We put network equipment on the outside walls of buildings, and on small plinths beside them.
We need a lockable outdoor cabinet for 19-inch equipment, to replace several types that we buy today.

1. We need 2,000 a year, at no more than €300 each ex works, without equipment.
2. It takes 16 units of 19-inch equipment to IEC 60297, weighing 80 kg in all.
3. Some sites use equipment 300 mm deep, with 50 mm for cables behind it. Others use only switches up to 200 mm deep, which need 130 mm free in front for cable loops. One cabinet must suit both.
4. With everything that sticks out, it is at most 1,000 mm high, 750 mm wide and 540 mm deep from the wall.
5. It stands in rain and dust all year: IP54 to IEC 60529.
6. The equipment gives off 100 W. In the shade, the inside may be 15 K warmer than the outside air. A technician comes once a year at most.
7. Cables enter from below: one of 35 mm, two of 12 mm, and two spare entries. The pattern varies by site and must be changeable without cutting the body.
8. Two people hang it on masonry with M8 anchors. Empty, with its mounting parts, it weighs 55 kg at most. It must also fit our plinths, which have M8 bolts 420 mm apart across and 370 mm in depth.
9. The door opens by at least 120° and stays open in a wind of 15 m/s. One gloved hand works the handle, with 80 N at most.
10. Closing needs no key. With the door locked, no panel can be taken off from outside.
11. The maker is a sheet-metal fabricator with its own coating line. There is no money for dedicated press tools for panels, and hand fitting must be kept short.

---

**What the limits leave**

Sixteen units are 711 mm high, so 1,000 mm leaves room for a roof space above the rack. The full cabinet weighs up to 80 + 55 = 135 kg on the wall. The hard points are depth, rain, and a door that seals along 2.6 m of edge yet opens with one hand.

**A folded shell in 1.5 mm sheet**

A welded tube frame with panels is the obvious alternative. Its twelve edges add up to 7.6 m; in 25 × 25 × 2 tube at 1.44 kg/m that is 11 kg on top of the same skins, and takes the cabinet from about 49 to 60 kg. I let the sheet carry the load instead. Sides, back and side rims are one folded piece, 600 wide, 483 deep and 817 high. Floor and ceiling are spot welded into it through sealant.

The large panels have about 2.85 m² of sheet, which is 34 kg in 1.5 mm. In 2 mm they would be 11 kg heavier and miss the mass limit. The price decides the material: stainless sheet costs roughly €2.5 more per kg, or €85 on these panels alone. So the body is galvanised DX51D, powder coated after welding. Laser, turret punch and brake need no dedicated tools; they ask for one thickness, one bend radius and reliefs at the corners.

**Two equipment depths in one body**

Fixed uprights would need 34 mm for the latch, 130 in front, 350 behind and 1.5 for the back. With 20 mm of wall gap and 19 mm of handle that makes 555 mm, which is too deep. So the uprights move. Each is screwed by four M6 bolts to rails on the side, along nuts 25 mm apart, and its face stands 60 to 185 mm behind the door's face.

The uprights are stepped, with a web about 12 mm from the hole columns, so that the overhang of the equipment twists the 1.5 mm sheet less.

**Hanging it with two people**

Holding a cabinet against a wall while bolting it is no job for two. Two top-hat rails in 2 mm sheet are anchored first. The cabinet is lifted onto their four M8 studs, 500 × 740 mm apart, and the nuts go on inside. The rails also hold the back 20 mm off the wall, which leaves the rear air outlets open. Ears on floor and ceiling double the back round the four holes.

**Air without a fan**

A fan would need power, and attention between yearly visits. The shell has about 2 m² of surface; at 5 W/m²K it sheds 10 W/K, so 100 W gives about 10 K. Convection is enough.

The floor is taken by cables, and the width limit leaves 75 mm on each side. The inlets therefore sit low in the sides, under hoods 30 mm deep. The outlets are in the ceiling, where the air is hottest. Both use bought snap-in filters in 125 mm cut-outs. A slotted cap keeps drips off the outlet filters, and the air leaves by louvres at the front and rear of the roof. The roof falls 2.8° toward the door, away from the wall.

**Cables**

A bolted plate, 380 × 222 mm, closes a window at the back of the floor. It has one M63 gland, two M25 glands and two plugged 20.5 mm holes. Another pattern means another laser-cut plate. Its studs point inward, so its nuts are inside.

The 35 mm cable's gland ends 5 mm below the lowest unit, and those of the 12 mm cables 25 mm below it, so under a device the cables would have no room to turn. They rise behind the equipment instead. Measured from the door's face, that ends at 60 + 300 = 360 mm in the foremost setting and at 185 + 200 = 385 mm in the rearmost. The entries stand at 410 mm, so the 35 mm cable begins at 392 mm and clears both. With the plate's rear edge behind them, this puts the cabinet's back at 490 mm. The plate is 380 mm wide because at 422 mm it couldn't pass between the rear plinth bolts, 420 mm apart.

**Keeping water out at the door**

A gutter runs round the opening, with a sealing lip on its inner wall. The door carries a bought EPDM sponge strip, 12 × 8 mm, which closes to 5.2 mm, a squeeze of 35%. Water in the door gap runs down the gutter, outside the seal.

The strip pushes back with up to 0.02 N/mm² × 12 mm × 2,610 mm = 626 N, about half of it on the latch side. With a single latch in the middle, a corner 390 mm away would bend out by about 1.5 mm (0.24 N/mm along the edge plus 65 N at the corner, on 6,200 mm⁴ of folded edge and stiffener). That is over half of the 2.8 mm squeeze, so the door gets three locking points: a cam at the side, and rods at top and bottom.

**One lever for three points**

The lever turns a spindle by 90°. A pinion with a pitch radius of 14 mm moves both rods by 14 × π/2 = 22 mm, and the cam turns with it. Ramps of 20° on the rods and 9° on the cam draw the door in. With friction of 0.15 and some 105 N at each point, the torque is about 2 × 57 N × 14 mm + 33 N × 35 mm = 2.8 N·m, or about 22 N at the end of the lifted lever, 125 mm out. Guide friction comes on top.

Pinion, rods and cam are laser cut from 3 mm S355 and zinc plated. Lever, housing and gear case are glass-filled nylon. These are small moulds, and moulding gives ribs, bearings and screw bosses without fitting work. A sprung keeper lets the lever click shut without a key.

**Hinges and stay**

The hinges stand in the gutter, hidden by the shut door, and are screwed on from inside. A slotted stay stops the door at 140°, where a loose collar drops into a seat and holds it. At 15 m/s the wind puts 135 Pa × 1.2 × 0.49 m² = 79 N on the door, with 1.2 for a flat plate, or 23 N·m about the hinge. The stay pulls at 61 mm from the hinge axis, so it carries about 0.38 kN.

**Order of assembly**

1. Weld rails, floor and ceiling into the body, and stiffeners, hinge knuckles and studs to the door. Mask and coat.
2. Fit the inlet filters and hoods, and close the hoods' top edges against the cabinet's sides with a bead of sealant. Fit the rear cover, then the ceiling cap, outlet filters, roof, earth leads and uprights.
3. Bond the door gasket, pin the hinges, screw on the stay, and build the handle into the door.
4. Hang the door. Fit the stay's collar, then rods, guides, gear cover and cam.
5. Fit the cable plate with its earth lead, and try the lock.

**Check against the brief**

1. Price: not costed; material, bought parts, moulds and hours must be added up against €300 before release. Galvanised sheet, standard tools and bought filters, glands and lock cylinder serve it.
2. Sixteen units: met. The cables rise behind the equipment at both settings, 7 mm clear of it at the closest. 80 kg: to be tested. The rack is meant for 1,000 N spread over the units; a single unit over about 10 kg needs a shelf, because its overhang loads the thin uprights. The brief sets no such limit, so this stays open: the buyer must name the heaviest unit. The shelf isn't in the model yet.
3. Depths: met. There are about 420 mm behind the foremost setting, and 150 mm in front at the rearmost, even beside the latch.
4. Size: met, at 908 high over the glands, 660 wide over the hoods and 19 + 490 + 20 = 529 deep from wall to lock.
5. IP54: missed so far, and to be tested once the door seals better. Play and flex leave an estimated 23 to 28% squeeze on the lock side, and 18 to 19% at the end of the tolerances, where foam starts to leak. Cam and rods must therefore sit nearer to the door and draw it further in. How far has to be worked out from the tolerances, together with the handle force that it adds and the squeeze that the strip can bear for years. The model below doesn't have this yet, and can't be released until it has. Water behind the hoods' top edges would meet the filters, so a bead of sealant must close these edges, which the model still lacks.
6. Heat: to be tested; about 10 K expected. Sun adds to it. No powered part needs service, but the filter mats need washing, and must be shown to last a year in dust. The inlet mats sit behind the sealed hoods; these filters must be changed so that their mats come out from inside.
7. Cables: entries and changeable plate met; confirm the clamping ranges with the gland supplier.
8. Mounting patterns: met on the wall. Anchors: not shown; the full cabinet's 1.3 kN, some 0.28 m from the wall, pulls the upper rail's four with about 0.5 kN in all, to be checked for each kind of masonry. Plinth: to be checked; it must be open under the cable plate, whose glands hang 17 mm below the floor. The plate passes between the rear bolts and reaches 11 mm behind their line, so a crossbar there would foul it. Mass: about 49 kg with wall rails by estimate; to be weighed.
9. Opening angle: met, 140°. Wind, handle force and the grip in a glove: to be tested.
10. Keyless closing and panels fixed from inside: met. The cable glands' locknuts are outside, though, and can be undone there. The glands must therefore be turned round, with the locknuts inside, and the plinth must leave room for their domes, which will hang about 54 mm below the floor and make the cabinet about 945 mm high, still within the limit.
11. Tooling: met for the panels. Hand fitting: not costed; the corner seams need welding and dressing. The lever is 5.4 mm thick where its webs meet its walls, and may show sink marks.

design.py (build123d, millimetres) builds the pieces and their assembly, and ends with product, the parts list, where each made piece names the folder of its shop programs. Its other words: bodies: what moves as one, the first standing still; joins: how the copies of a body hold; joints: a tree, each at 0 in the pose drawn; after: joints that move first; holds_by: the pair that keeps a setting, or hand, or load; stops: copies that meet at the end of a range; loops: pins that close a linkage; couples: gears, screws, belts and cables; followers: pushed along until they touch; springs: their two ends; cables: drawn only; order: each copy with the way it comes from, and how far; show: about six seconds of the product at work; stands: false if it is held, hung or bolted down; mounted: what a wall, door or bench holds; along: threaded on before the wire is fixed; carries: the load of its use; yearly: how many are made in a year; spec: the ratings, loads, sizes and flows of such a product; turn: leaves its place by turning; aside: pushed off its place meanwhile. Part 1 of 2:

FILE: design.py
"""Outdoor 19-inch wall cabinet, 16U, with a three-point swing handle."""
from math import acos, cos, pi, radians, sin, sqrt, tan

from build123d import *


# Sheet: bends have an inside radius of one thickness, or of two in the S355 of rods and cam
T, MEDIUM, HEAVY = 1.5, 2, 3
MID, BEND = T / 2, 2 * T  # middle of the sheet; outside radius
SEAM, RELIEF, EDGE = 0.2, 3.5, 0.3  # gap and relief at a welded corner; chamfer of turned edges
STUD_HOLE, BIG_STUD_HOLE = 7, 9  # clear the flanges of M5 and M6 weld studs

# Body: x = 0 in the middle, y = 0 on the door's face, z = 0 on the underside
WIDTH, DEPTH, HEIGHT, FRONT = 600, 490, 817, 24
CENTRE = (FRONT + DEPTH) / 2
BASE = 17  # the glands hang this far below the body
RIM, LIP, SEAL_GAP = 33, 10, 5.2  # gutter and sealing lip round the opening
SEAL_Y = T + SEAL_GAP
PLUG_HOLE, WALL_HOLES, PLINTH_HOLES, PLINTH_Y = 10, (500, 740), (420, 370), 285  # clear of rails and uprights for a socket
FLANGE, EAR = 15, (80, 65)  # floor and ceiling lap the wrapper; their ears double the back round the wall holes
WALL_RAIL, WALL_RAIL_L, ANCHOR_SLOT, ANCHOR_SPAN = (40, 20, 26), 560, (20, 9), 450  # crown, height, foot; for M8 anchors

# Roof
ROOF_W, ROOF_D, ROOF_TOP, SLOPE = WIDTH + 6, DEPTH + 4, 891, 2.8
SKIRT_Z, BROW_Z, BROW_Y, BROW_LIP = 803, 822, 26, 12  # lower edge, and the notch over the door
LOUVRE, LOUVRE_PITCH, LOUVRE_COUNT = (45, 9, 4), (60, 15), (9, 2)
LOUVRE_Z, REAR_LOUVRE_Z = 843, 865
BEARER, ROOF_STUDS = (70, 20, 405), (490, 380)

# Door and concealed hinges
DOOR_W, DOOR_H, DOOR_D, DOOR_SWING = WIDTH - 2, HEIGHT - 4, 18, 140
GASKET_W, GASKET_T = 12, 8  # soft sponge strip, squeezed by 35% into SEAL_GAP
STIFFENER, STIFFENER_L, STIFFENER_X = (24, 12, 14), 636, (-236, 165)  # crown, height, foot
CROSS_L, CROSS_X, CROSS_SPAN = 446, -33, 692  # cross stiffeners close the door's frame beside the gasket
STIFFENER_HOLE, STIFFENER_HOLES, GRID = 4.5, 25, 25
KNUCKLE_D, KNUCKLE_L, PIN_D, EYE_D, THRUST = 12, 30, 6, 11, 1.6
HINGE_IN, HINGE_SPAN, HINGE_NOTCH, HINGE_FOOT = T + KNUCKLE_D / 2, 620, 48, 20
PIN_PLAY, PIN_HEAD, PIN_GROOVE = 0.1, (9, 2), (4, 5)  # diameters and lengths
GRUB_D, GRUB_ANGLE = 4, 20  # a set screw locks each pin; it faces the rim while the door is shut
HINGE_SCREWS, WELD_NUT_HOLE = [(13, s * 6.5) for s in (-1, 1)], 7  # from the pin's axis
FORK = KNUCKLE_L + THRUST + 1  # room between the bracket's cheeks
PIN_L, GROOVE_Z = FORK + 2 * HEAVY + 1, THRUST + KNUCKLE_L / 2 - FORK - HEAVY  # from under the pin's head
STAY_W, STAY_Z, STAY_X, STAY_PIN, SHOULDERS = 28, 772, (-160, -50), 8, (4, 16)  # above the top unit; its screws on door and rim
STAY_BRACKET, STAY_OFFSET = (80, 28, 26), 17  # width, shelf, foot; from the foot to the screw
COLLAR, COLLAR_RIM, COLLAR_SEAT = (16, STAY_PIN + 0.3, 10), (32, 2.5), (16.8, 1.8)  # the stay's drop collar, its finger rim and its seat
STAY_WASHER = (8.4, 24, 2)  # carries the stay
COLLAR_LIFT = SHOULDERS[1] - STAY_WASHER[2] - HEAVY - COLLAR[2]

# Vents
HOOD_W, HOOD_D, HOOD_LOW, HOOD_HIGH, HOOD_SLOPE = 200, 30, -107, 116, 20  # heights from the vent's middle
HOOD_FLANGE, HOOD_TAB, HOOD_STUDS = 22, 8, (176, 150)
VENT_Z, VENT, FILTER = 175, 125, 150  # standard filter and its cut-out
FRAME, FRAME_FLANGE, FRAME_STUDS, OUTLETS = (330, 150, 35), 28, (360, 180), 170
AIR_SLOT, AIR_PITCH, AIR_COUNT, AIR_Z = (44, 12), 52, 6, 21  # high in the frame's long walls

# Cable entry and rear cover
FOAM, SQUEEZED, STOP_D = 3, 2, 15  # flat gaskets, and the washers in them that the nuts clamp
PLATE, PLATE_WINDOW, PLATE_STUDS, PLATE_Y = (380, 222), (318, 165), (354, 196), 370  # passes between the rear plinth bolts
ENTRY_Y, BLANK_D, BLANK_X, GLAND_X, BIG_GLAND_X = 40, 20.5, (-128, -73), (-18, 37), 110  # the cables rise behind the equipment
GLAND, BIG_GLAND = (25, 30, 30, 10, 32, 6), (63, 68, 50, 16, 75, 10)  # thread, flats, height, thread length; locknut
COVER, COVER_WINDOW, COVER_STUDS, COVER_Z = (100, 100), (40, 60), (74, 74), 280

# Rack: IEC 60297, 19 inch, for M6 cage nuts
UNIT, UNITS, HOLE_STEP, CAGE, COLUMNS, CLEAR = 44.45, 16, 15.875, 9.5, 465.1, 452
UPRIGHT_L, UPRIGHT_D, SETBACK, BOLT_Y, BOLT_D, BOLT_HOLE = 740, 77, 60, 40, 6, 6.6
STEP_X, STEP_Y = 245, 25  # a web close to the cage nuts takes the equipment's overhang
RAIL, RAIL_L, RAIL_SPAN, RAIL_HOLES, CLINCH_HOLE = (36, 30, 14), 390, 706, 7, 8.7  # crown, height, foot
RAIL_X = WIDTH / 2 - T - RAIL[1]

# Swing handle: origin on the spindle's axis in the door's face, y up, z toward the user
HANDLE_X, HANDLE_Z = 238, 472
WALL, RIB, ROOT, DRAFT, PLAY = 2.5, 1.5, 0.7, 1, 0.3  # mouldings: wall, rib, inside radius
CUT_OUT, CUT_OUT_Y = (25, 150), -62.5  # standard cut-out for swing handles
BADGE, BADGE_Y, BADGE_T = (39, 200), -51, 0.5
HOUSING, HOUSING_Y, SEAT, HOUSING_TOP, HANDLE_FOAM = (36, 164), -63, 1.5, 10, 1.5
HEAD_D, GRIP_W, LEVER_END, LEVER_LOW, LEVER_TOP = 28, 20, -138, 7, 18.5
PIVOT_Z, PIVOT_D, PIVOT_HOLE, LIFT, TURN = 11.5, 4, 4.2, 25, 90
PIVOT_L, PIVOT_SEAT = 26, PIVOT_D - 0.02  # the pivot is an m6 dowel, pressed into a reamed seat in the spindle
LOCK_Y, LOCK_D, LOCK_FLATS, LOCK_L, LOCK_HEAD, LOCK_SEAT, LOCK_SQUARE = -108, 14, 12, 19, 16, 17.5, 5
CATCH_L, CATCH_W, CATCH_Z, WINDOW_D = 9, 9, LOCK_SEAT - LOCK_L - 0.2, 19.4  # the catch, and its window in the housing
NOSE, NOSE_BACK, KEEPER_FOOT, KEEPER_TAIL, KEEPER_TRAVEL = 6.5, 11, 9.7, 30, 3  # along the keeper, from the cylinder's axis
KEEPER_SPRING, KEEPER_WIRE, KEEPER_FREE, KEEPER_FITTED = 3.2, 0.4, 14, 11
WELL, WELL_END = (21.4, 45), KEEPER_TAIL + KEEPER_TRAVEL + 1  # catch and keeper work in a sealed well
WELL_Y = LOCK_Y + WELL_END - WELL[1] / 2
COLLAR_D, COLLAR_TOP, LUG_W, LUG_Y, LUG_TOP = 26, 6.5, 10, (-9, 3.5), 14.5
WEB, WEB_X, WEB_KNEE, WEB_END = 3, LUG_W / 2 + PLAY, -3, -18  # the lever's webs beside the lug
BORE, SHANK, SQUARE, SQUARE_FIT, SQUARE_D = 12.5, 12.3, 8, 7.85, 10.5
RING_Z, RING_D, RING_W, TAP_D, TAP_L = -3, 10, 2, 5, 11  # O-ring groove; thread of the cam's screw
SPRING_Y, SPRING_Z, SPRING_D, SPRING_WIRE, SPRING_FREE, SPRING_HOLE = -5.4, 6, 4.4, 0.6, 16, 4.7
FLOOR, CROWN = SEAT + WALL, LEVER_TOP - WALL  # the housing's floor; the lever's inside

# Three-point latch behind the door
MODULE, TEETH, ADDENDUM, BACKLASH, PRESSURE = 2, 14, 1.6, 0.3, radians(20)  # stub teeth
PITCH_R = MODULE * TEETH / 2
STROKE = PITCH_R * radians(TURN)
ROD_W, ROD_Z, ROD_TAIL, CRANK_Y, RAMP, RAMP_ANGLE = 10, -11.5, 12, 100, 13, 20
KEY, KEY_Y = (4, 6), 42  # the stop keys stand in line with the teeth
RAMP_RUN, RAMP_RISE = RAMP * cos(radians(RAMP_ANGLE)), RAMP * sin(radians(RAMP_ANGLE))
ROD_KNEE = STROKE - 3 - RAMP_RUN  # past the lip; the withdrawn tip clears the lip by 3
ROD_X = PITCH_R - ADDENDUM + ROD_W / 2
ROD_REACH = (HEIGHT - RIM - HANDLE_Z, HANDLE_Z - RIM)  # from the spindle to the top and bottom lips
LATCH_Z = -FRONT - T  # cam and rods bear here, behind the rim
CAM_L, CAM_W, SPACER_D, SPACER_BORE = 42, 20, 16, SQUARE_D + 0.1
CAM_RAMP, CAM_ANGLE, CAM_LAG = (28, 27), 9, 43  # it trails the lever, so that cam and rods draw the door together
SPACER_L, SPINDLE_END = ROD_Z - HEAVY - LATCH_Z, LATCH_Z - HEAVY + 2 * PLAY
DECK, LID = ROD_Z + PLAY, ROD_Z - HEAVY - PLAY  # floor and top of the rod channels
KEEPER_Z = (DECK + WALL + SEAT) / 2  # midway between gear case and housing
CASE = (2 * (ROD_X + ROD_W / 2 + PLAY + 2), 94)
SCREW_Y, BOSS_D, PILOT, SCREW_HOLE = (27, -27, -131), 9, 3.5, 4.6
GUIDE_BACK, GUIDE_SPAN, GUIDE_SLOT = 18, 42, 4.8  # close to the rim; the slot lets the ramp through

UP, DOWN = (Align.CENTER, Align.CENTER, Align.MIN), (Align.CENTER, Align.CENTER, Align.MAX)
FLIP = Rot(0, 180, 0)


def grid(size, columns=2, rows=2):
    """Places round the edge of a rectangle."""
    spots = [(i / (columns - 1) - 0.5, j / (rows - 1) - 0.5) for i in range(columns) for j in range(rows)]
    return [Pos(u * size[0], v * size[1]) for u, v in spots if 0.5 in (abs(u), abs(v))]


def upright_plane(x, y, z):
    """Parallel to the door, with its normal toward the user."""
    return Location(Plane.XZ.shift_origin((x, 0, z)).offset(-y))


# Places in the body
SIDES = [Pos(0, CENTRE) * Rot(0, 0, angle) for angle in (0, 180)]
VENTS = [side * Location(Plane.YZ.offset(WIDTH / 2)) * Pos(0, VENT_Z) for side in SIDES]
AT_DOOR, AT_HANDLE = upright_plane(0, 0, HEIGHT / 2), upright_plane(HANDLE_X, 0, HANDLE_Z)
AT_COVER, AT_BACK = upright_plane(0, DEPTH + SQUEEZED, COVER_Z), upright_plane(0, DEPTH, HEIGHT / 2)
AT_PLATE, AT_TOP = Pos(0, PLATE_Y, -SQUEEZED), Pos(0, CENTRE, HEIGHT) * FLIP
AT_FRAME = AT_TOP * Pos(0, 0, -SQUEEZED)
OUTLET_AT = [Pos(s * OUTLETS / 2, 0) for s in (-1, 1)]
PLATE_STUD_AT, FRAME_STUD_AT = grid(PLATE_STUDS, 4, 3), grid(FRAME_STUDS, 3)
HINGES = [Pos(HINGE_IN - DOOR_W / 2, HINGE_IN, (HEIGHT + s * HINGE_SPAN) / 2) for s in (-1, 1)]
HINGE_SCREW_AT = [hinge * Pos(x, FRONT + T - HINGE_IN, z) * Rot(-90, 0, 0) for hinge in HINGES for x, z in HINGE_SCREWS]
STAY_ENDS = [Vector(x, y + STAY_OFFSET, STAY_Z) for x, y in zip(STAY_X, (T + STIFFENER[1], FRONT + T))]
STAY_SHUT = STAY_ENDS[1] - STAY_ENDS[0]
STAY_OPEN = STAY_ENDS[1] - HINGES[0].position - (STAY_ENDS[0] - HINGES[0].position).rotate(Axis.Z, -DOOR_SWING)
STAY_L = STAY_OPEN.length - 0.2
LOUVRE_FIELDS = [upright_plane(0, 0, LOUVRE_Z), upright_plane(0, ROOF_D, REAR_LOUVRE_Z) * FLIP]
RACK_HOLES = [(u - (UNITS - 1) / 2) * UNIT + step * HOLE_STEP for u in range(UNITS) for step in (-1, 0, 1)]
UPRIGHT_BOLTS = [(BOLT_Y + i * GRID, s * RAIL_SPAN / 2) for i in (0, 1) for s in (-1, 1)]
RAIL_NUTS = [SETBACK + BOLT_Y + i * GRID - CENTRE for i in range(RAIL_HOLES)]


def folded(points, t=T, inside=1):
    """Section of a folded sheet, from the corners of its middle line."""
    with BuildSketch() as section:
        with BuildLine():
            FilletPolyline(*points, radius=(inside + 0.5) * t)
        trace(line_width=t)
    return section.sketch


def mirrored(points):
    return points + [(-x, y) for x, y in reversed(points)]


def pan(width, length, depth, slope=0):
    """A sheet with four walls folded down from z = 0; it falls toward -y."""
    # Corner gaps and reliefs are welded shut and dressed before coating; the weld metal is left out
    top = Pos(0, length / 2) * Rot(slope, 0, 0)
    with BuildPart() as part:
        for inset, mode in (0, Mode.ADD), (T, Mode.SUBTRACT):
            with BuildPart(mode=mode) as block:
                Box(width - 2 * inset, length - 2 * inset, depth, align=DOWN)
                split(bisect_by=Plane(top).offset(-inset), keep=Keep.BOTTOM)
                fillet(block.faces().sort_by(Axis.Z)[-1].edges(), BEND - inset)
        with Locations(top * Pos(0, -length / 2 / cos(radians(slope)))), GridLocations(width, length / cos(radians(slope)), 2, 2):
            Box(2 * RELIEF, 2 * RELIEF, 2 * RELIEF, mode=Mode.SUBTRACT)
        with GridLocations(width, length - 2 * T - SEAM, 2, 2):
            Box(2 * T, SEAM, depth, align=DOWN, mode=Mode.SUBTRACT)
    return part.part


def hat(crown, height, foot, length, t=T):
    """A top-hat section along y, its feet on z = 0."""
    with BuildPart() as part:
        with BuildSketch(Plane.XZ):
            add(folded(mirrored([(crown / 2 + foot, t / 2), ((crown - t) / 2, t / 2), ((crown - t) / 2, height - t / 2)]), t))
        extrude(amount=length / 2, both=True)
    return part.part


# Body
RIM_LINE = [(RIM - LIP, SEAL_Y + MID), (RIM - MID, SEAL_Y + MID), (RIM - MID, FRONT + MID), (MID, FRONT + MID)]


def make_wrapper():
    """Sides and back in one sheet, with the side rims mitred."""
    mitre = [(BEND, 0), (BEND, BEND + SEAM), (RIM - BEND, RIM - BEND + SEAM), (RIM, RIM - BEND + SEAM)]
    with BuildPart() as wrapper:
        with BuildSketch():
            add(folded(mirrored([(WIDTH / 2 - inset, y) for inset, y in RIM_LINE + [(MID, DEPTH - MID)]])))
        extrude(amount=HEIGHT)
        with BuildSketch(AT_DOOR):
            Polygon(*mirrored([(inset - WIDTH / 2, HEIGHT / 2 - z) for inset, z in mitre]), align=None)
            mirror(about=Plane.XZ)
        extrude(amount=-FRONT - BEND, mode=Mode.SUBTRACT)
        with BuildSketch(*VENTS):
            Rectangle(VENT, VENT)
            with Locations(*grid(HOOD_STUDS)):
                Circle(STUD_HOLE / 2)
        extrude(amount=-T, mode=Mode.SUBTRACT)
        with BuildSketch(*HINGE_SCREW_AT):
            Circle(TAP_D / 2 + 0.5)
        extrude(amount=-T, mode=Mode.SUBTRACT)
        with BuildSketch(AT_BACK):
            with Locations(*grid(WALL_HOLES)):
                Circle(PLUG_HOLE / 2)
            with Locations((0, COVER_Z - HEIGHT / 2)):
                RectangleRounded(*COVER_WINDOW, 3)
                with Locations(*grid(COVER_STUDS)):
                    Circle(STUD_HOLE / 2)
        extrude(amount=T, mode=Mode.SUBTRACT)
    return wrapper.part


def end_panel():
    """A plate with a mitred rim at its front edge, and flanges that lap the wrapper's sides and back."""
    mitre = [(BEND + SEAM, 0), (BEND + SEAM, BEND), (RIM - BEND, RIM - BEND - SEAM), (RIM + SEAM, RIM - BEND - SEAM), (RIM + SEAM, RIM)]
    inside, start = WIDTH - 2 * T, FRONT + 2 * BEND
    with BuildPart() as tray:
        with Locations(Pos(0, (DEPTH - T) / 2) * FLIP):
            add(pan(inside, DEPTH - T, EAR[1]))
        split(bisect_by=Plane.XZ.offset(-start), keep=Keep.BOTTOM)
        with BuildSketch(Plane.XZ):
            Rectangle(WIDTH, 2 * FLANGE)
            with GridLocations(WALL_HOLES[0], 0, 2, 1):
                RectangleRounded(EAR[0], 2 * EAR[1], 5)
                with Locations((0, (HEIGHT - WALL_HOLES[1]) / 2)):
                    Circle(PLUG_HOLE / 2 + 1, mode=Mode.SUBTRACT)
        extrude(amount=-DEPTH, mode=Mode.INTERSECT)
        with Locations((0, start)), GridLocations(inside, 0, 2, 1):  # bend reliefs
            Box(2 * RELIEF, 2 * T, 2 * FLANGE, mode=Mode.SUBTRACT)
    with BuildPart() as panel:
        with BuildSketch(Plane.YZ):
            add(folded([(y, inset) for inset, y in RIM_LINE + [(MID, CENTRE)]]))
        extrude(amount=WIDTH / 2, both=True)
        with BuildSketch(Plane.XZ):
            Polygon(*mirrored([(WIDTH / 2 - inset, z) for inset, z in mitre]), align=None)
        extrude(amount=-DEPTH, mode=Mode.INTERSECT)
        with Locations((0, FRONT + BEND)):
            Box(inside, T, T, align=(Align.CENTER, Align.MIN, Align.MIN))
        add(tray.part)
    return panel.part


def make_floor():
    with BuildPart() as floor:
        add(end_panel())
        with BuildSketch():
            with Locations((0, PLATE_Y)):
                RectangleRounded(*PLATE_WINDOW, 5)
                with Locations(*PLATE_STUD_AT):
                    Circle(STUD_HOLE / 2)
            with Locations((0, PLINTH_Y)), Locations(*grid(PLINTH_HOLES)):
                Circle(PLUG_HOLE / 2)
        extrude(amount=T, mode=Mode.SUBTRACT)
    return floor.part


def make_ceiling():
    with BuildPart() as ceiling:
        add(end_panel())
        with BuildSketch(), Locations((0, CENTRE)):
            with Locations(*OUTLET_AT):
                Rectangle(VENT, VENT)
            with Locations(*FRAME_STUD_AT):
                Circle(STUD_HOLE / 2)
            with Locations(*grid(ROOF_STUDS)):
                Circle(BIG_STUD_HOLE / 2)
        extrude(amount=T, mode=Mode.SUBTRACT)
    return ceiling.part


def make_wall_rail():
    """Anchored to the wall first; the cabinet hangs on its studs, with air behind the rear louvres."""
    crown, _, foot = WALL_RAIL
    with BuildPart() as rail:
        add(hat(*WALL_RAIL, WALL_RAIL_L, MEDIUM))
        with BuildSketch(), GridLocations(crown + foot + MEDIUM, ANCHOR_SPAN, 2, 2):
            SlotOverall(*ANCHOR_SLOT, rotation=90)
        extrude(amount=MEDIUM, mode=Mode.SUBTRACT)
    return rail.part


def make_roof():
    length, width, high = LOUVRE
    with BuildPart() as louvre:  # open downward
        with BuildSketch(Plane.XZ.offset(width / 2)):
            Trapezoid(length, high, 45, align=(Align.CENTER, Align.MIN))
        extrude(amount=-width)
        split(bisect_by=Plane((0, width / 2, 0), z_dir=(0, high, width)), keep=Keep.BOTTOM)
    with BuildPart() as roof:
        with Locations((0, ROOF_D / 2, ROOF_TOP)):
            add(pan(ROOF_W, ROOF_D, ROOF_TOP - SKIRT_Z, SLOPE))
        with BuildSketch(Plane.YZ):  # notch over the door
            Polygon((0, 0), (BROW_Y, 0), (BROW_Y, BROW_Z), (T + SEAM, BROW_Z), (T + SEAM, BROW_Z + BEND), (0, BROW_Z + BEND), align=None)
        extrude(amount=ROOF_W / 2, both=True, mode=Mode.SUBTRACT)
        with BuildSketch(Plane.YZ):  # the front edge is folded under
            for inset, mode in (0, Mode.ADD), (T, Mode.SUBTRACT):
                with BuildSketch(mode=mode), Locations((inset, BROW_Z + inset)):
                    RectangleRounded(2 * BROW_LIP, 2 * BROW_LIP, BEND - inset, align=(Align.MIN, Align.MIN))
            with Locations((0, BROW_Z)):
                Rectangle(BROW_LIP, BEND, align=(Align.MIN, Align.MIN), mode=Mode.INTERSECT)
        extrude(amount=ROOF_W / 2 - T - SEAM, both=True)
        with Locations(*LOUVRE_FIELDS), GridLocations(*LOUVRE_PITCH, *LOUVRE_COUNT):
            add(louvre.part)
            with Locations((0, 0, -T)):
                add(louvre.part, mode=Mode.SUBTRACT)
    return roof.part


def make_roof_bearer():
    """An angle inside the roof's side; it rests on the ceiling."""
    wide, high, long = BEARER
    with BuildPart() as bearer:
        with BuildSketch(Plane.XZ):
            add(folded([(-wide, MID), (-MID, MID), (-MID, high)]))
        extrude(amount=long / 2, both=True)
    return bearer.part


def make_ceiling_frame():
    """A cap over the outlet filters: its top sheds drips, and the air leaves by slots high in its walls."""
    long, wide, high = FRAME
    with BuildPart() as frame:
        for plane, wall, reach in (Plane.XZ, long / 2, wide / 2 - T - SEAM), (Plane.YZ, wide / 2, long / 2):
            with BuildSketch(plane):
                add(folded(mirrored([(wall + FRAME_FLANGE, MID), (wall - MID, MID), (wall - MID, high)])))
                Rectangle(2 * long, 2 * BEND, mode=Mode.INTERSECT)
            extrude(amount=reach, both=True)
        with BuildSketch():  # the flanges meet at welded seams
            Rectangle(long + 2 * FRAME_FLANGE, wide + 2 * FRAME_FLANGE)
            Rectangle(long + 2 * T, wide + 2 * T, mode=Mode.SUBTRACT)
            with GridLocations(0, wide + 2 * T - SEAM, 1, 2):
                Rectangle(long + 2 * FRAME_FLANGE, SEAM, mode=Mode.SUBTRACT)
        extrude(amount=T)
        with Locations((0, 0, high)):
            add(pan(long, wide, high - BEND))
        with BuildSketch(Plane.XZ), Locations((0, AIR_Z)), GridLocations(AIR_PITCH, 0, AIR_COUNT, 1):
            RectangleRounded(*AIR_SLOT, 3)
        extrude(amount=wide / 2, both=True, mode=Mode.SUBTRACT)
    return frame.part

def make_hood():
    """Open underneath; z = 0 on the wall. The sloping top lies over the sides and is welded to them."""
    side, fall, lean = HOOD_W / 2, tan(radians(HOOD_SLOPE)), cos(radians(HOOD_SLOPE))
    ridge, under = HOOD_HIGH - MID / lean, HOOD_HIGH - (T + SEAM) / lean
    shoulder = under - (HOOD_D - BEND) * fall
    with BuildPart() as hood:
        with BuildSketch(Plane.XZ):
            add(folded(mirrored([(side - HOOD_FLANGE, MID), (side - MID, MID), (side - MID, HOOD_D - MID)])))
        extrude(amount=HOOD_W, both=True)
        with BuildSketch(Plane.YZ):
            Polygon((HOOD_LOW, 0), (under - BEND * fall, 0), (under - BEND * fall, BEND), (shoulder, HOOD_D - BEND),
                    (shoulder - T, HOOD_D - BEND), (shoulder - T, HOOD_D), (HOOD_LOW, HOOD_D), align=None)
        extrude(amount=side, both=True, mode=Mode.INTERSECT)
        eave, top = (ridge - (HOOD_D - MID) * fall, HOOD_D - MID), (ridge - 0.3 * fall, 0.3)
        with BuildSketch(Plane.YZ):
            add(folded([(0, HOOD_D - MID), eave, top]))
        extrude(amount=side - BEND, both=True)
        with BuildSketch(Plane.YZ):
            with BuildLine():
                Line(top, (ridge - (HOOD_D - 2.5) * fall, HOOD_D - 2.5))
            trace(line_width=T)
        extrude(amount=side, both=True)
        with BuildSketch(), Locations((0, HOOD_LOW)), GridLocations(HOOD_W - HOOD_FLANGE - BEND, 0, 2, 1):  # drip tabs
            RectangleRounded(HOOD_FLANGE - 3 * BEND, 2 * HOOD_TAB, 4)
        extrude(amount=T)
    return hood.part

def make_gland_plate():
    with BuildPart() as plate:
        with BuildSketch():
            RectangleRounded(*PLATE, 6)
            for columns, d in (BLANK_X, BLANK_D), (GLAND_X, GLAND[0] + 0.2), ([BIG_GLAND_X], BIG_GLAND[0] + 0.2):
                with Locations(*[(x, ENTRY_Y) for x in columns]):
                    Circle(d / 2, mode=Mode.SUBTRACT)
        extrude(amount=-T)
    return plate.part


def make_rear_cover():
    with BuildPart() as cover:
        with BuildSketch():
            RectangleRounded(*COVER, 6)
        extrude(amount=-T)
    return cover.part


def gasket(outside, inside, thickness, studs=()):
    with BuildPart() as foam:
        with BuildSketch():
            RectangleRounded(*outside, 6)
            RectangleRounded(*inside, 3, mode=Mode.SUBTRACT)
            for stud in studs:
                with Locations(stud):
                    Circle(STOP_D / 2 + 0.25, mode=Mode.SUBTRACT)
        extrude(amount=thickness)
    return foam.part


def make_plate_gasket():
    return gasket(PLATE, PLATE_WINDOW, FOAM, PLATE_STUD_AT)


def make_cover_gasket():
    return gasket(COVER, COVER_WINDOW, FOAM, grid(COVER_STUDS))


def make_frame_gasket():
    return gasket(*[[size + 2 * margin for size in FRAME[:2]] for margin in (FRAME_FLANGE, T)], FOAM, FRAME_STUD_AT)


# Rack
def make_depth_rail():
    with BuildPart() as rail:
        add(hat(*RAIL, RAIL_L))
        with Locations(*[(0, y, RAIL[1]) for y in RAIL_NUTS]):  # for M6 clinch nuts
            Hole(CLINCH_HOLE / 2, T)
    return rail.part


def make_upright():
    with BuildPart() as upright:
        with BuildSketch():
            add(folded([(CLEAR / 2, MID), (STEP_X - MID, MID), (STEP_X - MID, STEP_Y - MID), (RAIL_X - MID, STEP_Y - MID), (RAIL_X - MID, UPRIGHT_D)]))
        extrude(amount=UPRIGHT_L / 2, both=True)
        with BuildSketch(Plane.XZ), Locations(*[(COLUMNS / 2, z) for z in RACK_HOLES]):
            Rectangle(CAGE, CAGE)
        extrude(amount=-T, mode=Mode.SUBTRACT)
        with BuildSketch(Plane.YZ.offset(RAIL_X)), Locations(*UPRIGHT_BOLTS):
            Circle(BOLT_HOLE / 2)
        extrude(amount=-T, mode=Mode.SUBTRACT)
    return upright.part


# Door
def make_door():
    with BuildPart() as door:
        add(pan(DOOR_W, DOOR_H, DOOR_D))
        with Locations((HANDLE_X, HANDLE_Z - HEIGHT / 2 + CUT_OUT_Y)):
            Box(*CUT_OUT, T, align=DOWN, mode=Mode.SUBTRACT)
        with Locations((-DOOR_W / 2, 0, -BEND)), GridLocations(0, HINGE_SPAN, 1, 2):  # notches for the hinges
            Box(2 * T, HINGE_NOTCH, DOOR_D, align=DOWN, mode=Mode.SUBTRACT)
    return door.part


def make_door_gasket():
    # Laid as one strip; its bonded butt joint at the bottom is left out
    inside = [size - 2 * (RIM + 1) for size in (WIDTH, HEIGHT)]
    return gasket([size + 2 * GASKET_W for size in inside], inside, GASKET_T)


def make_stiffener():
    with BuildPart() as stiffener:
        add(hat(*STIFFENER, STIFFENER_L))
        with Locations((0, 0, STIFFENER[1])), GridLocations(0, GRID, 1, STIFFENER_HOLES):
            Hole(STIFFENER_HOLE / 2, T)
    return stiffener.part


def make_cross_stiffener():
    return hat(*STIFFENER, CROSS_L)


def make_hinge_bracket():
    """A fork in the gutter, on the pin's axis. The slanted edge of its cheeks clears the door by 5 degrees."""
    foot, outer = FRONT - HINGE_IN, FORK / 2 + HEAVY
    near, far = [Vector(along, HINGE_IN - BEND).rotate(Axis.Z, 175 - DOOR_SWING) for along in (0, HINGE_IN + 1.5)]
    with BuildPart() as bracket:
        with BuildSketch(Plane.YZ):
            add(folded([(-EYE_D, outer - HEAVY / 2), (foot - HEAVY / 2, outer - HEAVY / 2), (foot - HEAVY / 2, HEAVY / 2 - outer), (-EYE_D, HEAVY / 2 - outer)], HEAVY))
        extrude(amount=HINGE_FOOT, both=True)
        with BuildSketch():
            Circle(EYE_D / 2)
            Polygon(near, -near, (HINGE_FOOT, far.Y), (HINGE_FOOT, foot), (far.X, foot), far, align=None)
            Circle(PIN_D / 2, mode=Mode.SUBTRACT)
        extrude(amount=outer, both=True, mode=Mode.INTERSECT)
        with BuildSketch(Plane.XZ.offset(-foot)), Locations(*HINGE_SCREWS):  # for M5 weld nuts
            Circle(WELD_NUT_HOLE / 2)
        extrude(amount=HEAVY, mode=Mode.SUBTRACT)
    return bracket.part


def make_stay():
    """A slotted link from door to rim. The slot's end stops the door; there the collar drops into its seat, and holds the door open."""
    near = STAY_SHUT.length - STAY_PIN
    with BuildPart() as stay:
        with BuildSketch():
            SlotCenterPoint((STAY_L / 2, 0), (STAY_L, 0), STAY_W)
            SlotCenterPoint(((near + STAY_L) / 2, 0), (STAY_L, 0), STAY_PIN + 0.4, mode=Mode.SUBTRACT)
            Circle(STAY_PIN / 2 + 0.15, mode=Mode.SUBTRACT)
        extrude(amount=HEAVY)
        with Locations((STAY_L, 0, HEAVY)):
            Hole(COLLAR_SEAT[0] / 2, COLLAR_SEAT[1])
    return stay.part


def make_stay_bracket():
    wide, shelf, foot = STAY_BRACKET
    back = HEAVY / 2 - STAY_OFFSET
    with BuildPart() as bracket:
        with BuildSketch(Plane.YZ):
            add(folded([(shelf - STAY_OFFSET, -HEAVY / 2), (back, -HEAVY / 2), (back, -foot)], HEAVY))
        extrude(amount=wide / 2, both=True)
        fillet(bracket.edges().filter_by(Axis.Z).group_by(Axis.Y)[-1], 5)
        Hole(BOLT_D / 2 + 0.1)
    return bracket.part


def bush(outside, bore, length):
    with BuildPart() as part:
        Cylinder(outside / 2, length, align=UP)
        chamfer(part.edges().filter_by(GeomType.CIRCLE), EDGE)
        Hole(bore / 2)
    return part.part


def make_stay_collar():
    """Its rim overhangs the stay; a finger lifts it there to free the door."""
    outside, bore, length = COLLAR
    with BuildPart() as collar:
        Cylinder(outside / 2, length, align=UP)
        with Locations((0, 0, length)):
            Cylinder(COLLAR_RIM[0] / 2, COLLAR_RIM[1], align=DOWN)
        chamfer([edge for edge in collar.edges().filter_by(GeomType.CIRCLE) if edge.arc_center.Z == 0 or edge.radius > outside], EDGE)
        Hole(bore / 2)
    return collar.part


def make_knuckle():
    with BuildPart() as knuckle:
        add(bush(KNUCKLE_D, PIN_D, KNUCKLE_L))
        with Locations(Plane((KNUCKLE_D / 2, 0, KNUCKLE_L / 2), z_dir=(1, 0, 0))):
            Hole(GRUB_D / 2, KNUCKLE_D / 2)
    return knuckle.part


def make_hinge_pin():
    """The tip of the set screw stands in its groove."""
    with BuildPart() as pin:
        Cylinder((PIN_D - PIN_PLAY) / 2, PIN_L, align=DOWN)
        chamfer(pin.edges().group_by(Axis.Z)[0], 2 * EDGE)
        Cylinder(PIN_HEAD[0] / 2, PIN_HEAD[1], align=UP)
        with BuildSketch(Plane.XZ), Locations((PIN_GROOVE[0] / 2, GROOVE_Z)):
            Rectangle(PIN_D, PIN_GROOVE[1], align=(Align.MIN, Align.CENTER))
        revolve(axis=Axis.Z, mode=Mode.SUBTRACT)
    return pin.part


# Swing handle
def make_badge_plate():
    with BuildPart() as plate:
        with BuildSketch():
            with Locations((0, BADGE_Y)):
                RectangleRounded(*BADGE, 2)
            with Locations((0, CUT_OUT_Y)):
                Rectangle(*CUT_OUT, mode=Mode.SUBTRACT)
        extrude(amount=BADGE_T)
    return plate.part


def make_handle_gasket():
    """Seals the housing to the door, and to the rim of the catch's well."""
    band, ends = WELL[1] / 2 + 3.5, [CUT_OUT_Y + s * (CUT_OUT[1] / 2 + WALL) for s in (-1, 1)]
    with BuildPart() as foam:
        with BuildSketch():
            with Locations((0, HOUSING_Y)):
                RectangleRounded(*HOUSING, 3)
            for low, high in (ends[0], WELL_Y - band), (WELL_Y + band, ends[1]):
                with Locations((0, (low + high) / 2)):
                    RectangleRounded(CUT_OUT[0] + 1, high - low, 1, mode=Mode.SUBTRACT)
            with Locations((0, WELL_Y)):
                RectangleRounded(*WELL, 3, mode=Mode.SUBTRACT)
        extrude(amount=HANDLE_FOAM)
    return foam.part


def make_housing():
    top, bottom, neck = HOUSING_Y + HOUSING[1] / 2 - WALL, HOUSING_Y - HOUSING[1] / 2 + WALL, -GRIP_W
    wide, narrow = HOUSING[0] / 2 - WALL, GRIP_W / 2 + 2 * PLAY
    bosses = [(0, y) for y in SCREW_Y[1:]]
    with BuildPart() as housing:
        with BuildSketch(Plane.XY.offset(SEAT)), Locations((0, HOUSING_Y)):
            RectangleRounded(*HOUSING, 3)
        extrude(amount=HOUSING_TOP - SEAT, taper=DRAFT)
        fillet(housing.edges().group_by(Axis.Z)[-1], 1)
        with BuildSketch(Plane.XY.offset(HOUSING_TOP)) as recess:  # its cheeks keep the sunk lever from turning
            Polygon(*mirrored([(narrow, bottom), (narrow, neck), (wide, -HEAD_D / 2), (wide, top)]), align=None)
            fillet(recess.vertices(), 3)
        extrude(amount=FLOOR - HOUSING_TOP, taper=DRAFT, mode=Mode.SUBTRACT)
        fillet(housing.edges(Select.LAST).group_by(Axis.Z)[0], ROOT)
        with BuildSketch(Plane.XY.offset(SEAT)), Locations((0, (bottom + neck) / 2)), GridLocations(wide + narrow + WALL, 0, 2, 1):
            SlotOverall(neck - bottom, wide - narrow - WALL, rotation=90)  # the cheeks are cored
        extrude(amount=HOUSING_TOP - WALL - SEAT, taper=DRAFT, mode=Mode.SUBTRACT)
        with BuildSketch(Plane.XY.offset(SEAT)):  # bearing and screw bosses reach the gear case
            Circle(BORE / 2 + WALL)
            Circle(BORE / 2, mode=Mode.SUBTRACT)
            with Locations(*bosses):
                Circle(BOSS_D / 2)
        extrude(amount=DECK + WALL - SEAT, taper=DRAFT / 2)
        with BuildSketch(Plane.XY.offset(SEAT)), Locations((0, CUT_OUT_Y)), GridLocations(0, CUT_OUT[1] - 2 * PLAY - 2, 1, 2):
            Rectangle(CUT_OUT[0] - 2 * PLAY, 2)  # ribs locate it in the cut-out
        extrude(amount=-SEAT - T)
        with BuildSketch(Plane.XY.offset(SEAT)), Locations((0, CUT_OUT_Y)), GridLocations(0, CUT_OUT[1], 1, 2):
            Rectangle(CUT_OUT[0] - 2 * PLAY, 4)  # pads land on the badge plate and set the gasket's squeeze
        extrude(amount=BADGE_T - SEAT)
        with Locations(*bosses), Locations((0, 0, FLOOR)):
            Cone(BOSS_D / 2, BOSS_D / 2 - 1, 1.5, align=UP)
        with BuildSketch(Plane.XY.offset(DECK + WALL)), Locations(*bosses):
            Circle(PILOT / 2)
        extrude(amount=FLOOR - 0.5 - DECK - WALL, taper=DRAFT / 2, mode=Mode.SUBTRACT)
        with BuildSketch(Plane.XY.offset(FLOOR)):
            Circle(BORE / 2)
            with Locations((0, LOCK_Y)):  # the catch's window, by which the well drains, and the slot for the keeper's nose
                Circle(WINDOW_D / 2)
                Rectangle(HEAVY + 2 * PLAY, NOSE_BACK + KEEPER_TRAVEL, align=(Align.CENTER, Align.MIN))
        extrude(amount=-WALL, mode=Mode.SUBTRACT)
    return housing.part


def lever_outline(inset):
    """A round head that blends into the grip."""
    head, grip, blend = HEAD_D / 2 - inset, GRIP_W / 2 - inset, HEAD_D + inset
    centre = Vector(grip + blend, -sqrt((head + blend) ** 2 - (grip + blend) ** 2))
    neck, end = centre.normalized() * head, LEVER_END + GRIP_W / 2
    with BuildSketch() as outline:
        with BuildLine():
            ThreePointArc(neck, (0, head), (-neck.X, neck.Y))
            for side in (1, -1):
                RadiusArc((side * neck.X, neck.Y), (side * grip, centre.Y), -side * blend)
                Line((side * grip, centre.Y), (side * grip, end))
            ThreePointArc((grip, end), (0, end - grip), (-grip, end))
        make_face()
    return outline.sketch


def lever_underside():
    """Side view of the room under the lever: its head is cut back so that it lands flat on the spindle's collar when lifted."""
    start, end = (PIVOT_Z - COLLAR_TOP - (PIVOT_Z - LEVER_LOW) * cos(radians(LIFT))) / sin(radians(LIFT)), 2 * HEAD_D
    return [(2 * LEVER_END, LEVER_LOW), (2 * LEVER_END, -end), (end, -end), (end, LEVER_LOW + (end - start) * tan(radians(LIFT))), (start, LEVER_LOW)]


def make_lever():
    with BuildPart() as lever:
        with BuildSketch(Plane.XY.offset(LEVER_LOW)):
            add(lever_outline(0))
        extrude(amount=LEVER_TOP - LEVER_LOW, taper=DRAFT)
        fillet(lever.edges().group_by(Axis.Z)[-1], 3)
        with BuildSketch(Plane.XY.offset(LEVER_LOW)) as hollow:  # hollow behind; two webs carry the pivot, from the head's rim into the grip's walls
            add(lever_outline(WALL))
            with BuildSketch(mode=Mode.SUBTRACT):
                Polygon((WEB_X, HEAD_D), (WEB_X, WEB_KNEE), (GRIP_W / 2 - WALL, WEB_END), (WEB_X + WEB, WEB_END), (WEB_X + WEB, HEAD_D), align=None)
                mirror(about=Plane.YZ)
            fillet([corner for corner in hollow.vertices() if abs(abs(corner.X) - WEB_X - WEB) < 0.01], 1)  # ends of the pockets outside the webs
        extrude(amount=CROWN - LEVER_LOW, taper=DRAFT, mode=Mode.SUBTRACT)
        fillet(lever.edges(Select.LAST).group_by(Axis.Z)[-1], ROOT)
        with BuildSketch(Plane.XY.offset(CROWN)), Locations((0, LOCK_Y)):  # the cylinder's sleeve
            Circle(LOCK_D / 2 + 2)
        extrude(amount=LEVER_LOW - CROWN, taper=DRAFT)
        with BuildSketch(Plane.YZ):
            Polygon(*lever_underside(), align=None)
        extrude(amount=HEAD_D, both=True, mode=Mode.SUBTRACT)
        with BuildSketch(Plane.XY.offset(LEVER_TOP)), Locations((0, LOCK_Y)):
            Circle(LOCK_D / 2 + 0.2)
            Rectangle(LOCK_HEAD, LOCK_FLATS + 0.4, mode=Mode.INTERSECT)
        extrude(amount=LEVER_LOW - LEVER_TOP, taper=DRAFT / 2, mode=Mode.SUBTRACT)
        with Locations((0, LOCK_Y, LOCK_SEAT)):
            Cylinder(LOCK_HEAD / 2 + 0.2, WALL, align=UP, mode=Mode.SUBTRACT)
        with Locations(Plane.YZ.shift_origin((0, 0, PIVOT_Z))):
            Cylinder(PIVOT_HOLE / 2, HEAD_D, mode=Mode.SUBTRACT)
    return lever.part


def make_spindle():
    with BuildPart() as spindle:
        with BuildSketch(Plane.XZ):
            Polygon((0, SPINDLE_END), (SQUARE_D / 2, SPINDLE_END), (SQUARE_D / 2, ROD_Z), (SHANK / 2 - EDGE, ROD_Z),
                    (SHANK / 2, ROD_Z + 2 * EDGE), (SHANK / 2, FLOOR), (COLLAR_D / 2, FLOOR), (COLLAR_D / 2, LUG_TOP), (0, LUG_TOP), align=None)
            with Locations((RING_D / 2, RING_Z)):
                Rectangle(RING_W, RING_W, align=(Align.MIN, Align.CENTER), mode=Mode.SUBTRACT)
        revolve(axis=Axis.Z)
        with BuildSketch(Plane.XY.offset(COLLAR_TOP)):  # the lug for the lever's pivot and spring
            Circle(COLLAR_D)
            with Locations((0, sum(LUG_Y) / 2)):
                Rectangle(LUG_W, LUG_Y[1] - LUG_Y[0], mode=Mode.SUBTRACT)
        extrude(amount=LUG_TOP, mode=Mode.SUBTRACT)
        with BuildSketch(Plane.XY.offset(ROD_Z)):  # the square for pinion and cam
            Circle(SHANK)
            Rectangle(SQUARE_FIT, SQUARE_FIT, mode=Mode.SUBTRACT)
        extrude(amount=SPINDLE_END - ROD_Z, mode=Mode.SUBTRACT)
        with Locations((0, SPRING_Y, LUG_TOP)):
            Hole(SPRING_HOLE / 2, LUG_TOP - SPRING_Z)
        with Locations(Plane.YZ.shift_origin((0, 0, PIVOT_Z))):
            Hole(PIVOT_SEAT / 2)
        with Locations(Pos(0, 0, SPINDLE_END) * FLIP):
            Hole(TAP_D / 2, TAP_L)
            Hole(4.2 / 2, TAP_L + 2)
    return spindle.part


def coil(outside, wire, length):
    with BuildPart() as spring:
        Cylinder(outside / 2, length, align=UP)
        Hole(outside / 2 - wire)
    return spring.part


def make_lever_spring():
    return coil(SPRING_D, SPRING_WIRE, CROWN - SPRING_Z)


def make_keeper_spring():
    return coil(KEEPER_SPRING, KEEPER_WIRE, KEEPER_FITTED)


def make_catch():
    with BuildPart() as catch:
        with BuildSketch():
            Circle(LOCK_FLATS / 2 - 0.5)
            SlotCenterPoint((0, CATCH_L / 2 - CATCH_W / 4), (0, 0), CATCH_W)
            Rectangle(LOCK_SQUARE + 0.1, LOCK_SQUARE + 0.1, mode=Mode.SUBTRACT)
        extrude(amount=-MEDIUM)
    return catch.part


def make_keeper():
    """A sprung bolt that stands on edge in the well. The catch pushes its ramp aside, and the lever clicks home."""
    low, high, hook = DECK + WALL + 0.2, SEAT - 0.2, CATCH_Z + 0.2
    with BuildPart() as keeper:
        with BuildSketch():
            Polygon((KEEPER_FOOT, low), (KEEPER_TAIL, low), (KEEPER_TAIL, high), (NOSE_BACK, high), (NOSE_BACK, FLOOR), (CATCH_L + 0.2, FLOOR),
                    (NOSE, hook + EDGE), (NOSE, hook), (KEEPER_FOOT, hook), align=None)
            with Locations((WELL_END - KEEPER_FITTED, KEEPER_Z)):  # seat of the spring
                Rectangle(KEEPER_FITTED, KEEPER_SPRING + PLAY, align=(Align.MIN, Align.CENTER), mode=Mode.SUBTRACT)
        extrude(amount=HEAVY / 2, both=True)
    return keeper.part

# Three-point latch
def make_gear_case():
    """Clamps the housing to the door, shuts the catch's well, and leads the racks past the pinion."""
    cup = [size + 2 for size in CUT_OUT]
    with BuildPart() as case:
        with BuildSketch(Plane.XY.offset(DECK)):
            RectangleRounded(*CASE, 1)
            with Locations((0, CUT_OUT_Y)):
                RectangleRounded(cup[0] + 2 * WALL, cup[1] + 2 * WALL, 4)
        extrude(amount=WALL)
        with BuildSketch(Plane.XY.offset(DECK + WALL)):
            with Locations((0, CUT_OUT_Y)):
                RectangleRounded(cup[0] + 2 * WALL, cup[1] + 2 * WALL, 4)
            with Locations((0, SCREW_Y[0])):
                Circle(BOSS_D / 2)
        extrude(amount=-T - DECK - WALL, taper=DRAFT)
        with BuildSketch(Plane.XY.offset(-T)), Locations((0, CUT_OUT_Y)):
            RectangleRounded(*cup, 1.5)
        extrude(amount=T + DECK + WALL, taper=DRAFT, mode=Mode.SUBTRACT)
        fillet(case.edges(Select.LAST).group_by(Axis.Z)[0], ROOT)
        with BuildSketch(Plane.XY.offset(DECK + WALL)):  # the well reaches through the door to the gasket; two ribs in it lead the keeper
            with Locations((0, WELL_Y)):
                RectangleRounded(WELL[0] + 2 * RIB, WELL[1] + 2 * RIB, 3 + RIB)
                RectangleRounded(*WELL, 3, mode=Mode.SUBTRACT)
            with Locations((0, LOCK_Y + KEEPER_FOOT)), GridLocations(HEAVY + 0.4 + RIB, 0, 2, 1):
                Rectangle(RIB, WELL_END - KEEPER_FOOT, align=(Align.CENTER, Align.MIN))
        extrude(amount=BADGE_T - DECK - WALL, taper=DRAFT / 2)
        with Locations((0, LOCK_Y + KEEPER_FOOT, DECK + WALL)):  # the keeper's stop
            Box(HEAVY + 0.4 + 2 * RIB, RIB, HEAVY, align=(Align.CENTER, Align.MAX, Align.MIN))
        with BuildSketch(Plane.XY.offset(DECK)):  # channel walls, and the keys that stop the rods
            with GridLocations(CASE[0] - 2, 0, 2, 1):
                Rectangle(2, CASE[1] - 2)
            with PolarLocations(0, 2), Locations((ROD_X - ROD_W / 2 + KEY[0] / 2, KEY_Y)):
                Rectangle(*KEY)
            with GridLocations(0, 2 * SCREW_Y[0], 1, 2):
                Circle(BOSS_D / 2)
                Rectangle(2 * (ROD_X - ROD_W / 2 - PLAY), 2)
                with GridLocations(2 * (ROD_X - ROD_W / 2 - PLAY) - 2, 0, 2, 1):
                    Rectangle(2, 14)
        extrude(amount=LID - DECK, taper=DRAFT)
        Hole(BORE / 2 + PLAY)
        with Locations((0, SCREW_Y[0])):
            Hole(PILOT / 2)
        with Locations(*[(0, y) for y in SCREW_Y[1:]]):
            Hole(SCREW_HOLE / 2)
    return case.part


def make_gear_cover():
    """Shuts the rod channels, and is the spindle's rear bearing; it is centred on the spacer before its screws are tightened."""
    with BuildPart() as cover:
        with BuildSketch():
            RectangleRounded(*CASE, 2)
            Circle(SPACER_D / 2 + 0.1, mode=Mode.SUBTRACT)
            with GridLocations(0, 2 * SCREW_Y[0], 1, 2):
                Circle(SCREW_HOLE / 2, mode=Mode.SUBTRACT)
        extrude(amount=-T)
    return cover.part

def make_pinion():
    base = PITCH_R * cos(PRESSURE)

    def flank(r, side):
        roll = acos(min(1, base / r))
        angle = (pi * MODULE - BACKLASH) / (4 * PITCH_R) + tan(PRESSURE) - PRESSURE - tan(roll) + roll
        return r * cos(angle), side * r * sin(angle)

    with BuildSketch() as tooth:
        with BuildLine():
            for side in (1, -1):
                Line((0, 0), flank(base, side))
                ThreePointArc(*[flank(r, side) for r in (base, PITCH_R, PITCH_R + ADDENDUM)])
            Line(*[flank(PITCH_R + ADDENDUM, side) for side in (1, -1)])
        make_face()
    with BuildPart() as pinion:
        with BuildSketch():
            Circle(PITCH_R - MODULE)
            with PolarLocations(0, TEETH):
                add(tooth.sketch)
            Rectangle(SQUARE, SQUARE, mode=Mode.SUBTRACT)
        extrude(amount=-HEAVY)
    return pinion.part


def rod(reach):
    """A flat rod with a rack at its tail, cranked to the back of the rim, with a ramp at its tip."""
    low, high, knee = ROD_Z - HEAVY / 2, LATCH_Z - HEAVY / 2, reach + ROD_KNEE
    with BuildPart() as bar:
        with BuildSketch(Plane.YZ.offset(ROD_X)):
            add(folded([(-ROD_TAIL, low), (CRANK_Y, low), (CRANK_Y + low - high, high), (knee, high), (knee + RAMP_RUN, high - RAMP_RISE)], HEAVY, 2))
        extrude(amount=ROD_W / 2, both=True)
        with BuildSketch(Plane.XY.offset(ROD_Z)):
            with Locations(*[(PITCH_R - ADDENDUM, i * pi * MODULE) for i in range(-1, 6)]):
                Trapezoid((pi * MODULE + BACKLASH) / 2 + 2 * ADDENDUM * tan(PRESSURE), ADDENDUM + MODULE, 70, rotation=-90, align=(Align.CENTER, Align.MIN))
            with Locations((ROD_X - ROD_W / 2, KEY_Y + STROKE / 2)):  # notch for the stop key
                Rectangle(2 * (KEY[0] + PLAY), STROKE + KEY[1])
        extrude(amount=-HEAVY, mode=Mode.SUBTRACT)
    return bar.part


def make_upper_rod():
    return rod(ROD_REACH[0])


def make_lower_rod():
    return rod(ROD_REACH[1])


def make_rod_guide():
    """A channel on a door stud. The back of its slot takes the gasket's force from the rod, and its forked leg keeps the rod from bowing."""
    foot, back, legs = -T - HEAVY / 2, LATCH_Z - HEAVY - 0.1, (HEAVY / 2 - GUIDE_SPAN, -HEAVY / 2)
    with BuildPart() as guide:
        with BuildSketch(Plane.YZ):
            add(folded([(legs[0], back), (legs[0], foot), (legs[1], foot), (legs[1], back - 4)], HEAVY))
        extrude(amount=ROD_W / 2 + PLAY + WALL, both=True)
        for leg, high in zip(legs, (HEAVY + PLAY, GUIDE_SLOT)):
            with Locations((0, leg, back)):
                Box(ROD_W + 2 * PLAY, HEAVY, high, align=UP, mode=Mode.SUBTRACT)
        with Locations((0, -GUIDE_SPAN / 2)):
            Hole(STUD_HOLE / 2)
    return guide.part


def make_spacer():
    return bush(SPACER_D, SPACER_BORE, SPACER_L)


def make_cam():
    """A flat tongue; the long ramp on its leading edge draws the door onto the gasket."""
    knee, (wide, run) = CAM_W / 2 + HEAVY, CAM_RAMP
    with BuildPart() as cam:
        with BuildSketch(Plane.YZ.offset(CAM_L)):
            add(folded([(0, -HEAVY / 2), (knee, -HEAVY / 2), (knee + run, -HEAVY / 2 - run * tan(radians(CAM_ANGLE)))], HEAVY, 2))
        extrude(amount=-wide)
        fillet(cam.faces().sort_by(Axis.X)[-1].edges().sort_by(Axis.Y)[-1], wide - 4)
        with BuildSketch() as tongue:
            Circle(CAM_W / 2)
            Rectangle(CAM_L, CAM_W, align=(Align.MIN, Align.CENTER))
            fillet(tongue.vertices().group_by(Axis.X)[-1].sort_by(Axis.Y)[0], 4)
            Rectangle(SQUARE, SQUARE, rotation=CAM_LAG, mode=Mode.SUBTRACT)
        extrude(amount=-HEAVY)
    return cam.part


# Bought parts
def turned(*profile):
    with BuildPart() as part:
        with BuildSketch(Plane.XZ):
            Polygon(*profile, align=None)
        revolve(axis=Axis.Z)
    return part.part


def washer(bore, outside, thickness):
    return turned((bore / 2, 0), (outside / 2, 0), (outside / 2, thickness), (bore / 2, thickness))


def nut(d, flats, height, flange=0):
    with BuildPart() as part:
        with BuildSketch():
            RegularPolygon(flats / 2, 6, major_radius=False)
        extrude(amount=height)
        if flange:
            Cylinder(flange / 2, 1, align=UP)
        if d:
            Hole(d / 2)
    return part.part


def weld_stud(d, length, flange):
    return turned((0, 0), (flange / 2, 0), (flange / 2, 1), (d / 2, 1), (d / 2, length), (0, length))


def pan_screw(d, length, head, high):
    with BuildPart() as screw:
        add(turned((0, -length), (d / 2, -length), (d / 2, 0), (head / 2, 0), (head / 2, high / 2), (head / 3, high), (0, high)))
        with Locations((0, 0, high)), PolarLocations(0, 2, angular_range=180):
            Box(head / 2, d / 5, high, mode=Mode.SUBTRACT)
    return screw.part


def hex_bolt(d, length, flats, high, flange=0):
    with BuildPart() as bolt:
        add(nut(0, flats, high, flange))
        Cylinder(d / 2, length, align=DOWN)
    return bolt.part


def blind_grommet(d):
    return turned((0, -T), (d / 2 + 2, -T), (d / 2 + 2, 0), (d / 2, 0), (d / 2, T), (d / 2 + 0.8, T), (d / 2 - 1, 5), (0, 5))


def cable_gland(d, flats, height, thread, *_):
    """With its sealing ring, dome nut and blanking insert."""
    with BuildPart() as gland:
        add(turned((d / 3, 1 - thread), (d / 2, 1 - thread), (d / 2, 0), (0.48 * flats, 0), (0.48 * flats, 0.75 * height),
                   (0.38 * flats, height), (d / 3, height), (d / 3, height - 3), (0, height - 3), (0, height / 4), (d / 3, height / 4)))
        with Locations((0, 0, 1), (0, 0, 0.4 * height)):
            add(nut(0.9 * flats, flats, height / 4))
    return gland.part


def shoulder_screw(shoulder):
    with BuildPart() as screw:
        add(turned((0, -11), (BOLT_D / 2, -11), (BOLT_D / 2, 0), (STAY_PIN / 2, 0), (STAY_PIN / 2, shoulder), (6.5, shoulder), (6.5, shoulder + 5.5), (0, shoulder + 5.5)))
        with Locations((0, 0, shoulder + 2.2)):
            add(nut(0, 4, 4), mode=Mode.SUBTRACT)
    return screw.part


def make_clinch_nut():
    return turned((3, -0.9), (CLINCH_HOLE / 2, -0.9), (CLINCH_HOLE / 2, 0), (5.5, 0), (5.5, 4), (3, 4))


def make_filter_grille():
    clear = VENT - 6
    with BuildPart() as grille:
        Box(FILTER, FILTER, 10, align=UP)
        chamfer(grille.edges().group_by(Axis.Z)[-1], 4)
        Box(VENT - 0.4, VENT - 0.4, 16, align=DOWN)
        with Locations((0, 0, -T)), GridLocations(VENT - 0.4, 60, 2, 2):  # snap hooks
            Box(1.4, 12, 2, align=DOWN)
        with Locations((0, 0, -14)):
            Box(clear, clear, 24, align=UP, mode=Mode.SUBTRACT)
        with GridLocations(30, 30, 4, 4):
            Box(27, 27, 32, mode=Mode.SUBTRACT)
        with Locations((0, 0, 5)), GridLocations(0, 13, 1, 9):
            Box(clear, 1.5, 11, rotation=(45, 0, 0))
    return grille.part


def make_filter_mat():
    with BuildPart() as mat, Locations((0, 0, -14)):
        Box(VENT - 6, VENT - 6, 14, align=UP)
    return mat.part


def make_set_screw():
    with BuildPart() as screw:
        add(turned((0, -GRUB_D), (1.25, -GRUB_D), (GRUB_D / 2, 0.75 - GRUB_D), (GRUB_D / 2, 0), (0, 0)))
        with Locations((0, 0, -1.5)):
            add(nut(0, 2, 2), mode=Mode.SUBTRACT)
    return screw.part


def make_pivot_pin():
    with BuildPart() as pin:
        Cylinder(PIVOT_D / 2, PIVOT_L)
        chamfer(pin.edges().filter_by(GeomType.CIRCLE), EDGE)
    return pin.part


def make_o_ring():
    with BuildPart() as ring:
        Torus(RING_D / 2 + 0.75, 0.75)
    return ring.part


def make_lock_barrel():
    with BuildPart() as barrel:
        Cylinder(LOCK_D / 2, LOCK_L, align=DOWN)
        Box(LOCK_D, LOCK_FLATS, LOCK_L, align=DOWN, mode=Mode.INTERSECT)
        Cone(LOCK_HEAD / 2, LOCK_HEAD / 2 - 0.6, 1.5, align=UP)
        Hole(5.05)
    return barrel.part


def make_lock_plug():
    with BuildPart() as plug:
        with Locations((0, 0, 1.5)):
            Cylinder(5, LOCK_L + 1.7, align=DOWN)
            Box(1.8, 6.5, 9, align=DOWN, mode=Mode.SUBTRACT)  # keyway
        with Locations((0, 0, -LOCK_L - 0.1 - MEDIUM)):
            Box(LOCK_SQUARE, LOCK_SQUARE, MEDIUM, align=UP)
            Cylinder(1.5, 7, align=UP, mode=Mode.SUBTRACT)
    return plug.part


def make_ring_lug():
    with BuildPart() as lug:
        Cylinder(6, 1, align=UP)
        Box(14, 4.8, 1, align=(Align.MIN, Align.CENTER, Align.MIN))
        Hole(3.2)
        with BuildSketch(Plane.YZ.offset(13)), Locations((0, 2.8)):
            Circle(3.35)
        extrude(amount=13.5)
    return lug.part


# Places of rails, guides, studs and earth lugs
RAILS = [Pos(s * (T - WIDTH / 2), CENTRE, (HEIGHT + z) / 2) * Rot(0, s * 90, 0) for s in (1, -1) for z in (-RAIL_SPAN, RAIL_SPAN)]
GUIDES = [AT_HANDLE * Rot(0, 0, angle) * Pos(ROD_X, reach - GUIDE_BACK) for angle, reach in zip((0, 180), ROD_REACH)]
HOOD_STUD_AT = [vent * stud * FLIP for vent in VENTS for stud in grid(HOOD_STUDS)]
SEALED_STUD_AT = [*[AT_PLATE * p for p in PLATE_STUD_AT], *[AT_COVER * p for p in grid(COVER_STUDS)], *[AT_FRAME * p for p in FRAME_STUD_AT]]
GUIDE_STUD_AT = [guide * Pos(0, -GUIDE_SPAN / 2, -T) * FLIP for guide in GUIDES]
ROOF_STUD_AT = [AT_TOP * p for p in grid(ROOF_STUDS)]
WALL_STUD_AT = [AT_BACK * p for p in grid(WALL_HOLES)]
EARTH_AT = [upright_plane(-190, T, 130) * FLIP * Rot(0, 0, -90),  # door
            Pos(-180, 70, T) * Rot(0, 0, 180), Pos(-130, 70, T) * Rot(0, 0, 90),  # floor
            AT_PLATE * Pos(-130, -35) * Rot(0, 0, -90),  # gland plate
            Pos(-130, 70, HEIGHT - T) * FLIP]  # ceiling
SITE_EARTH = Pos(-80, 70, T)  # for the installer's conductor
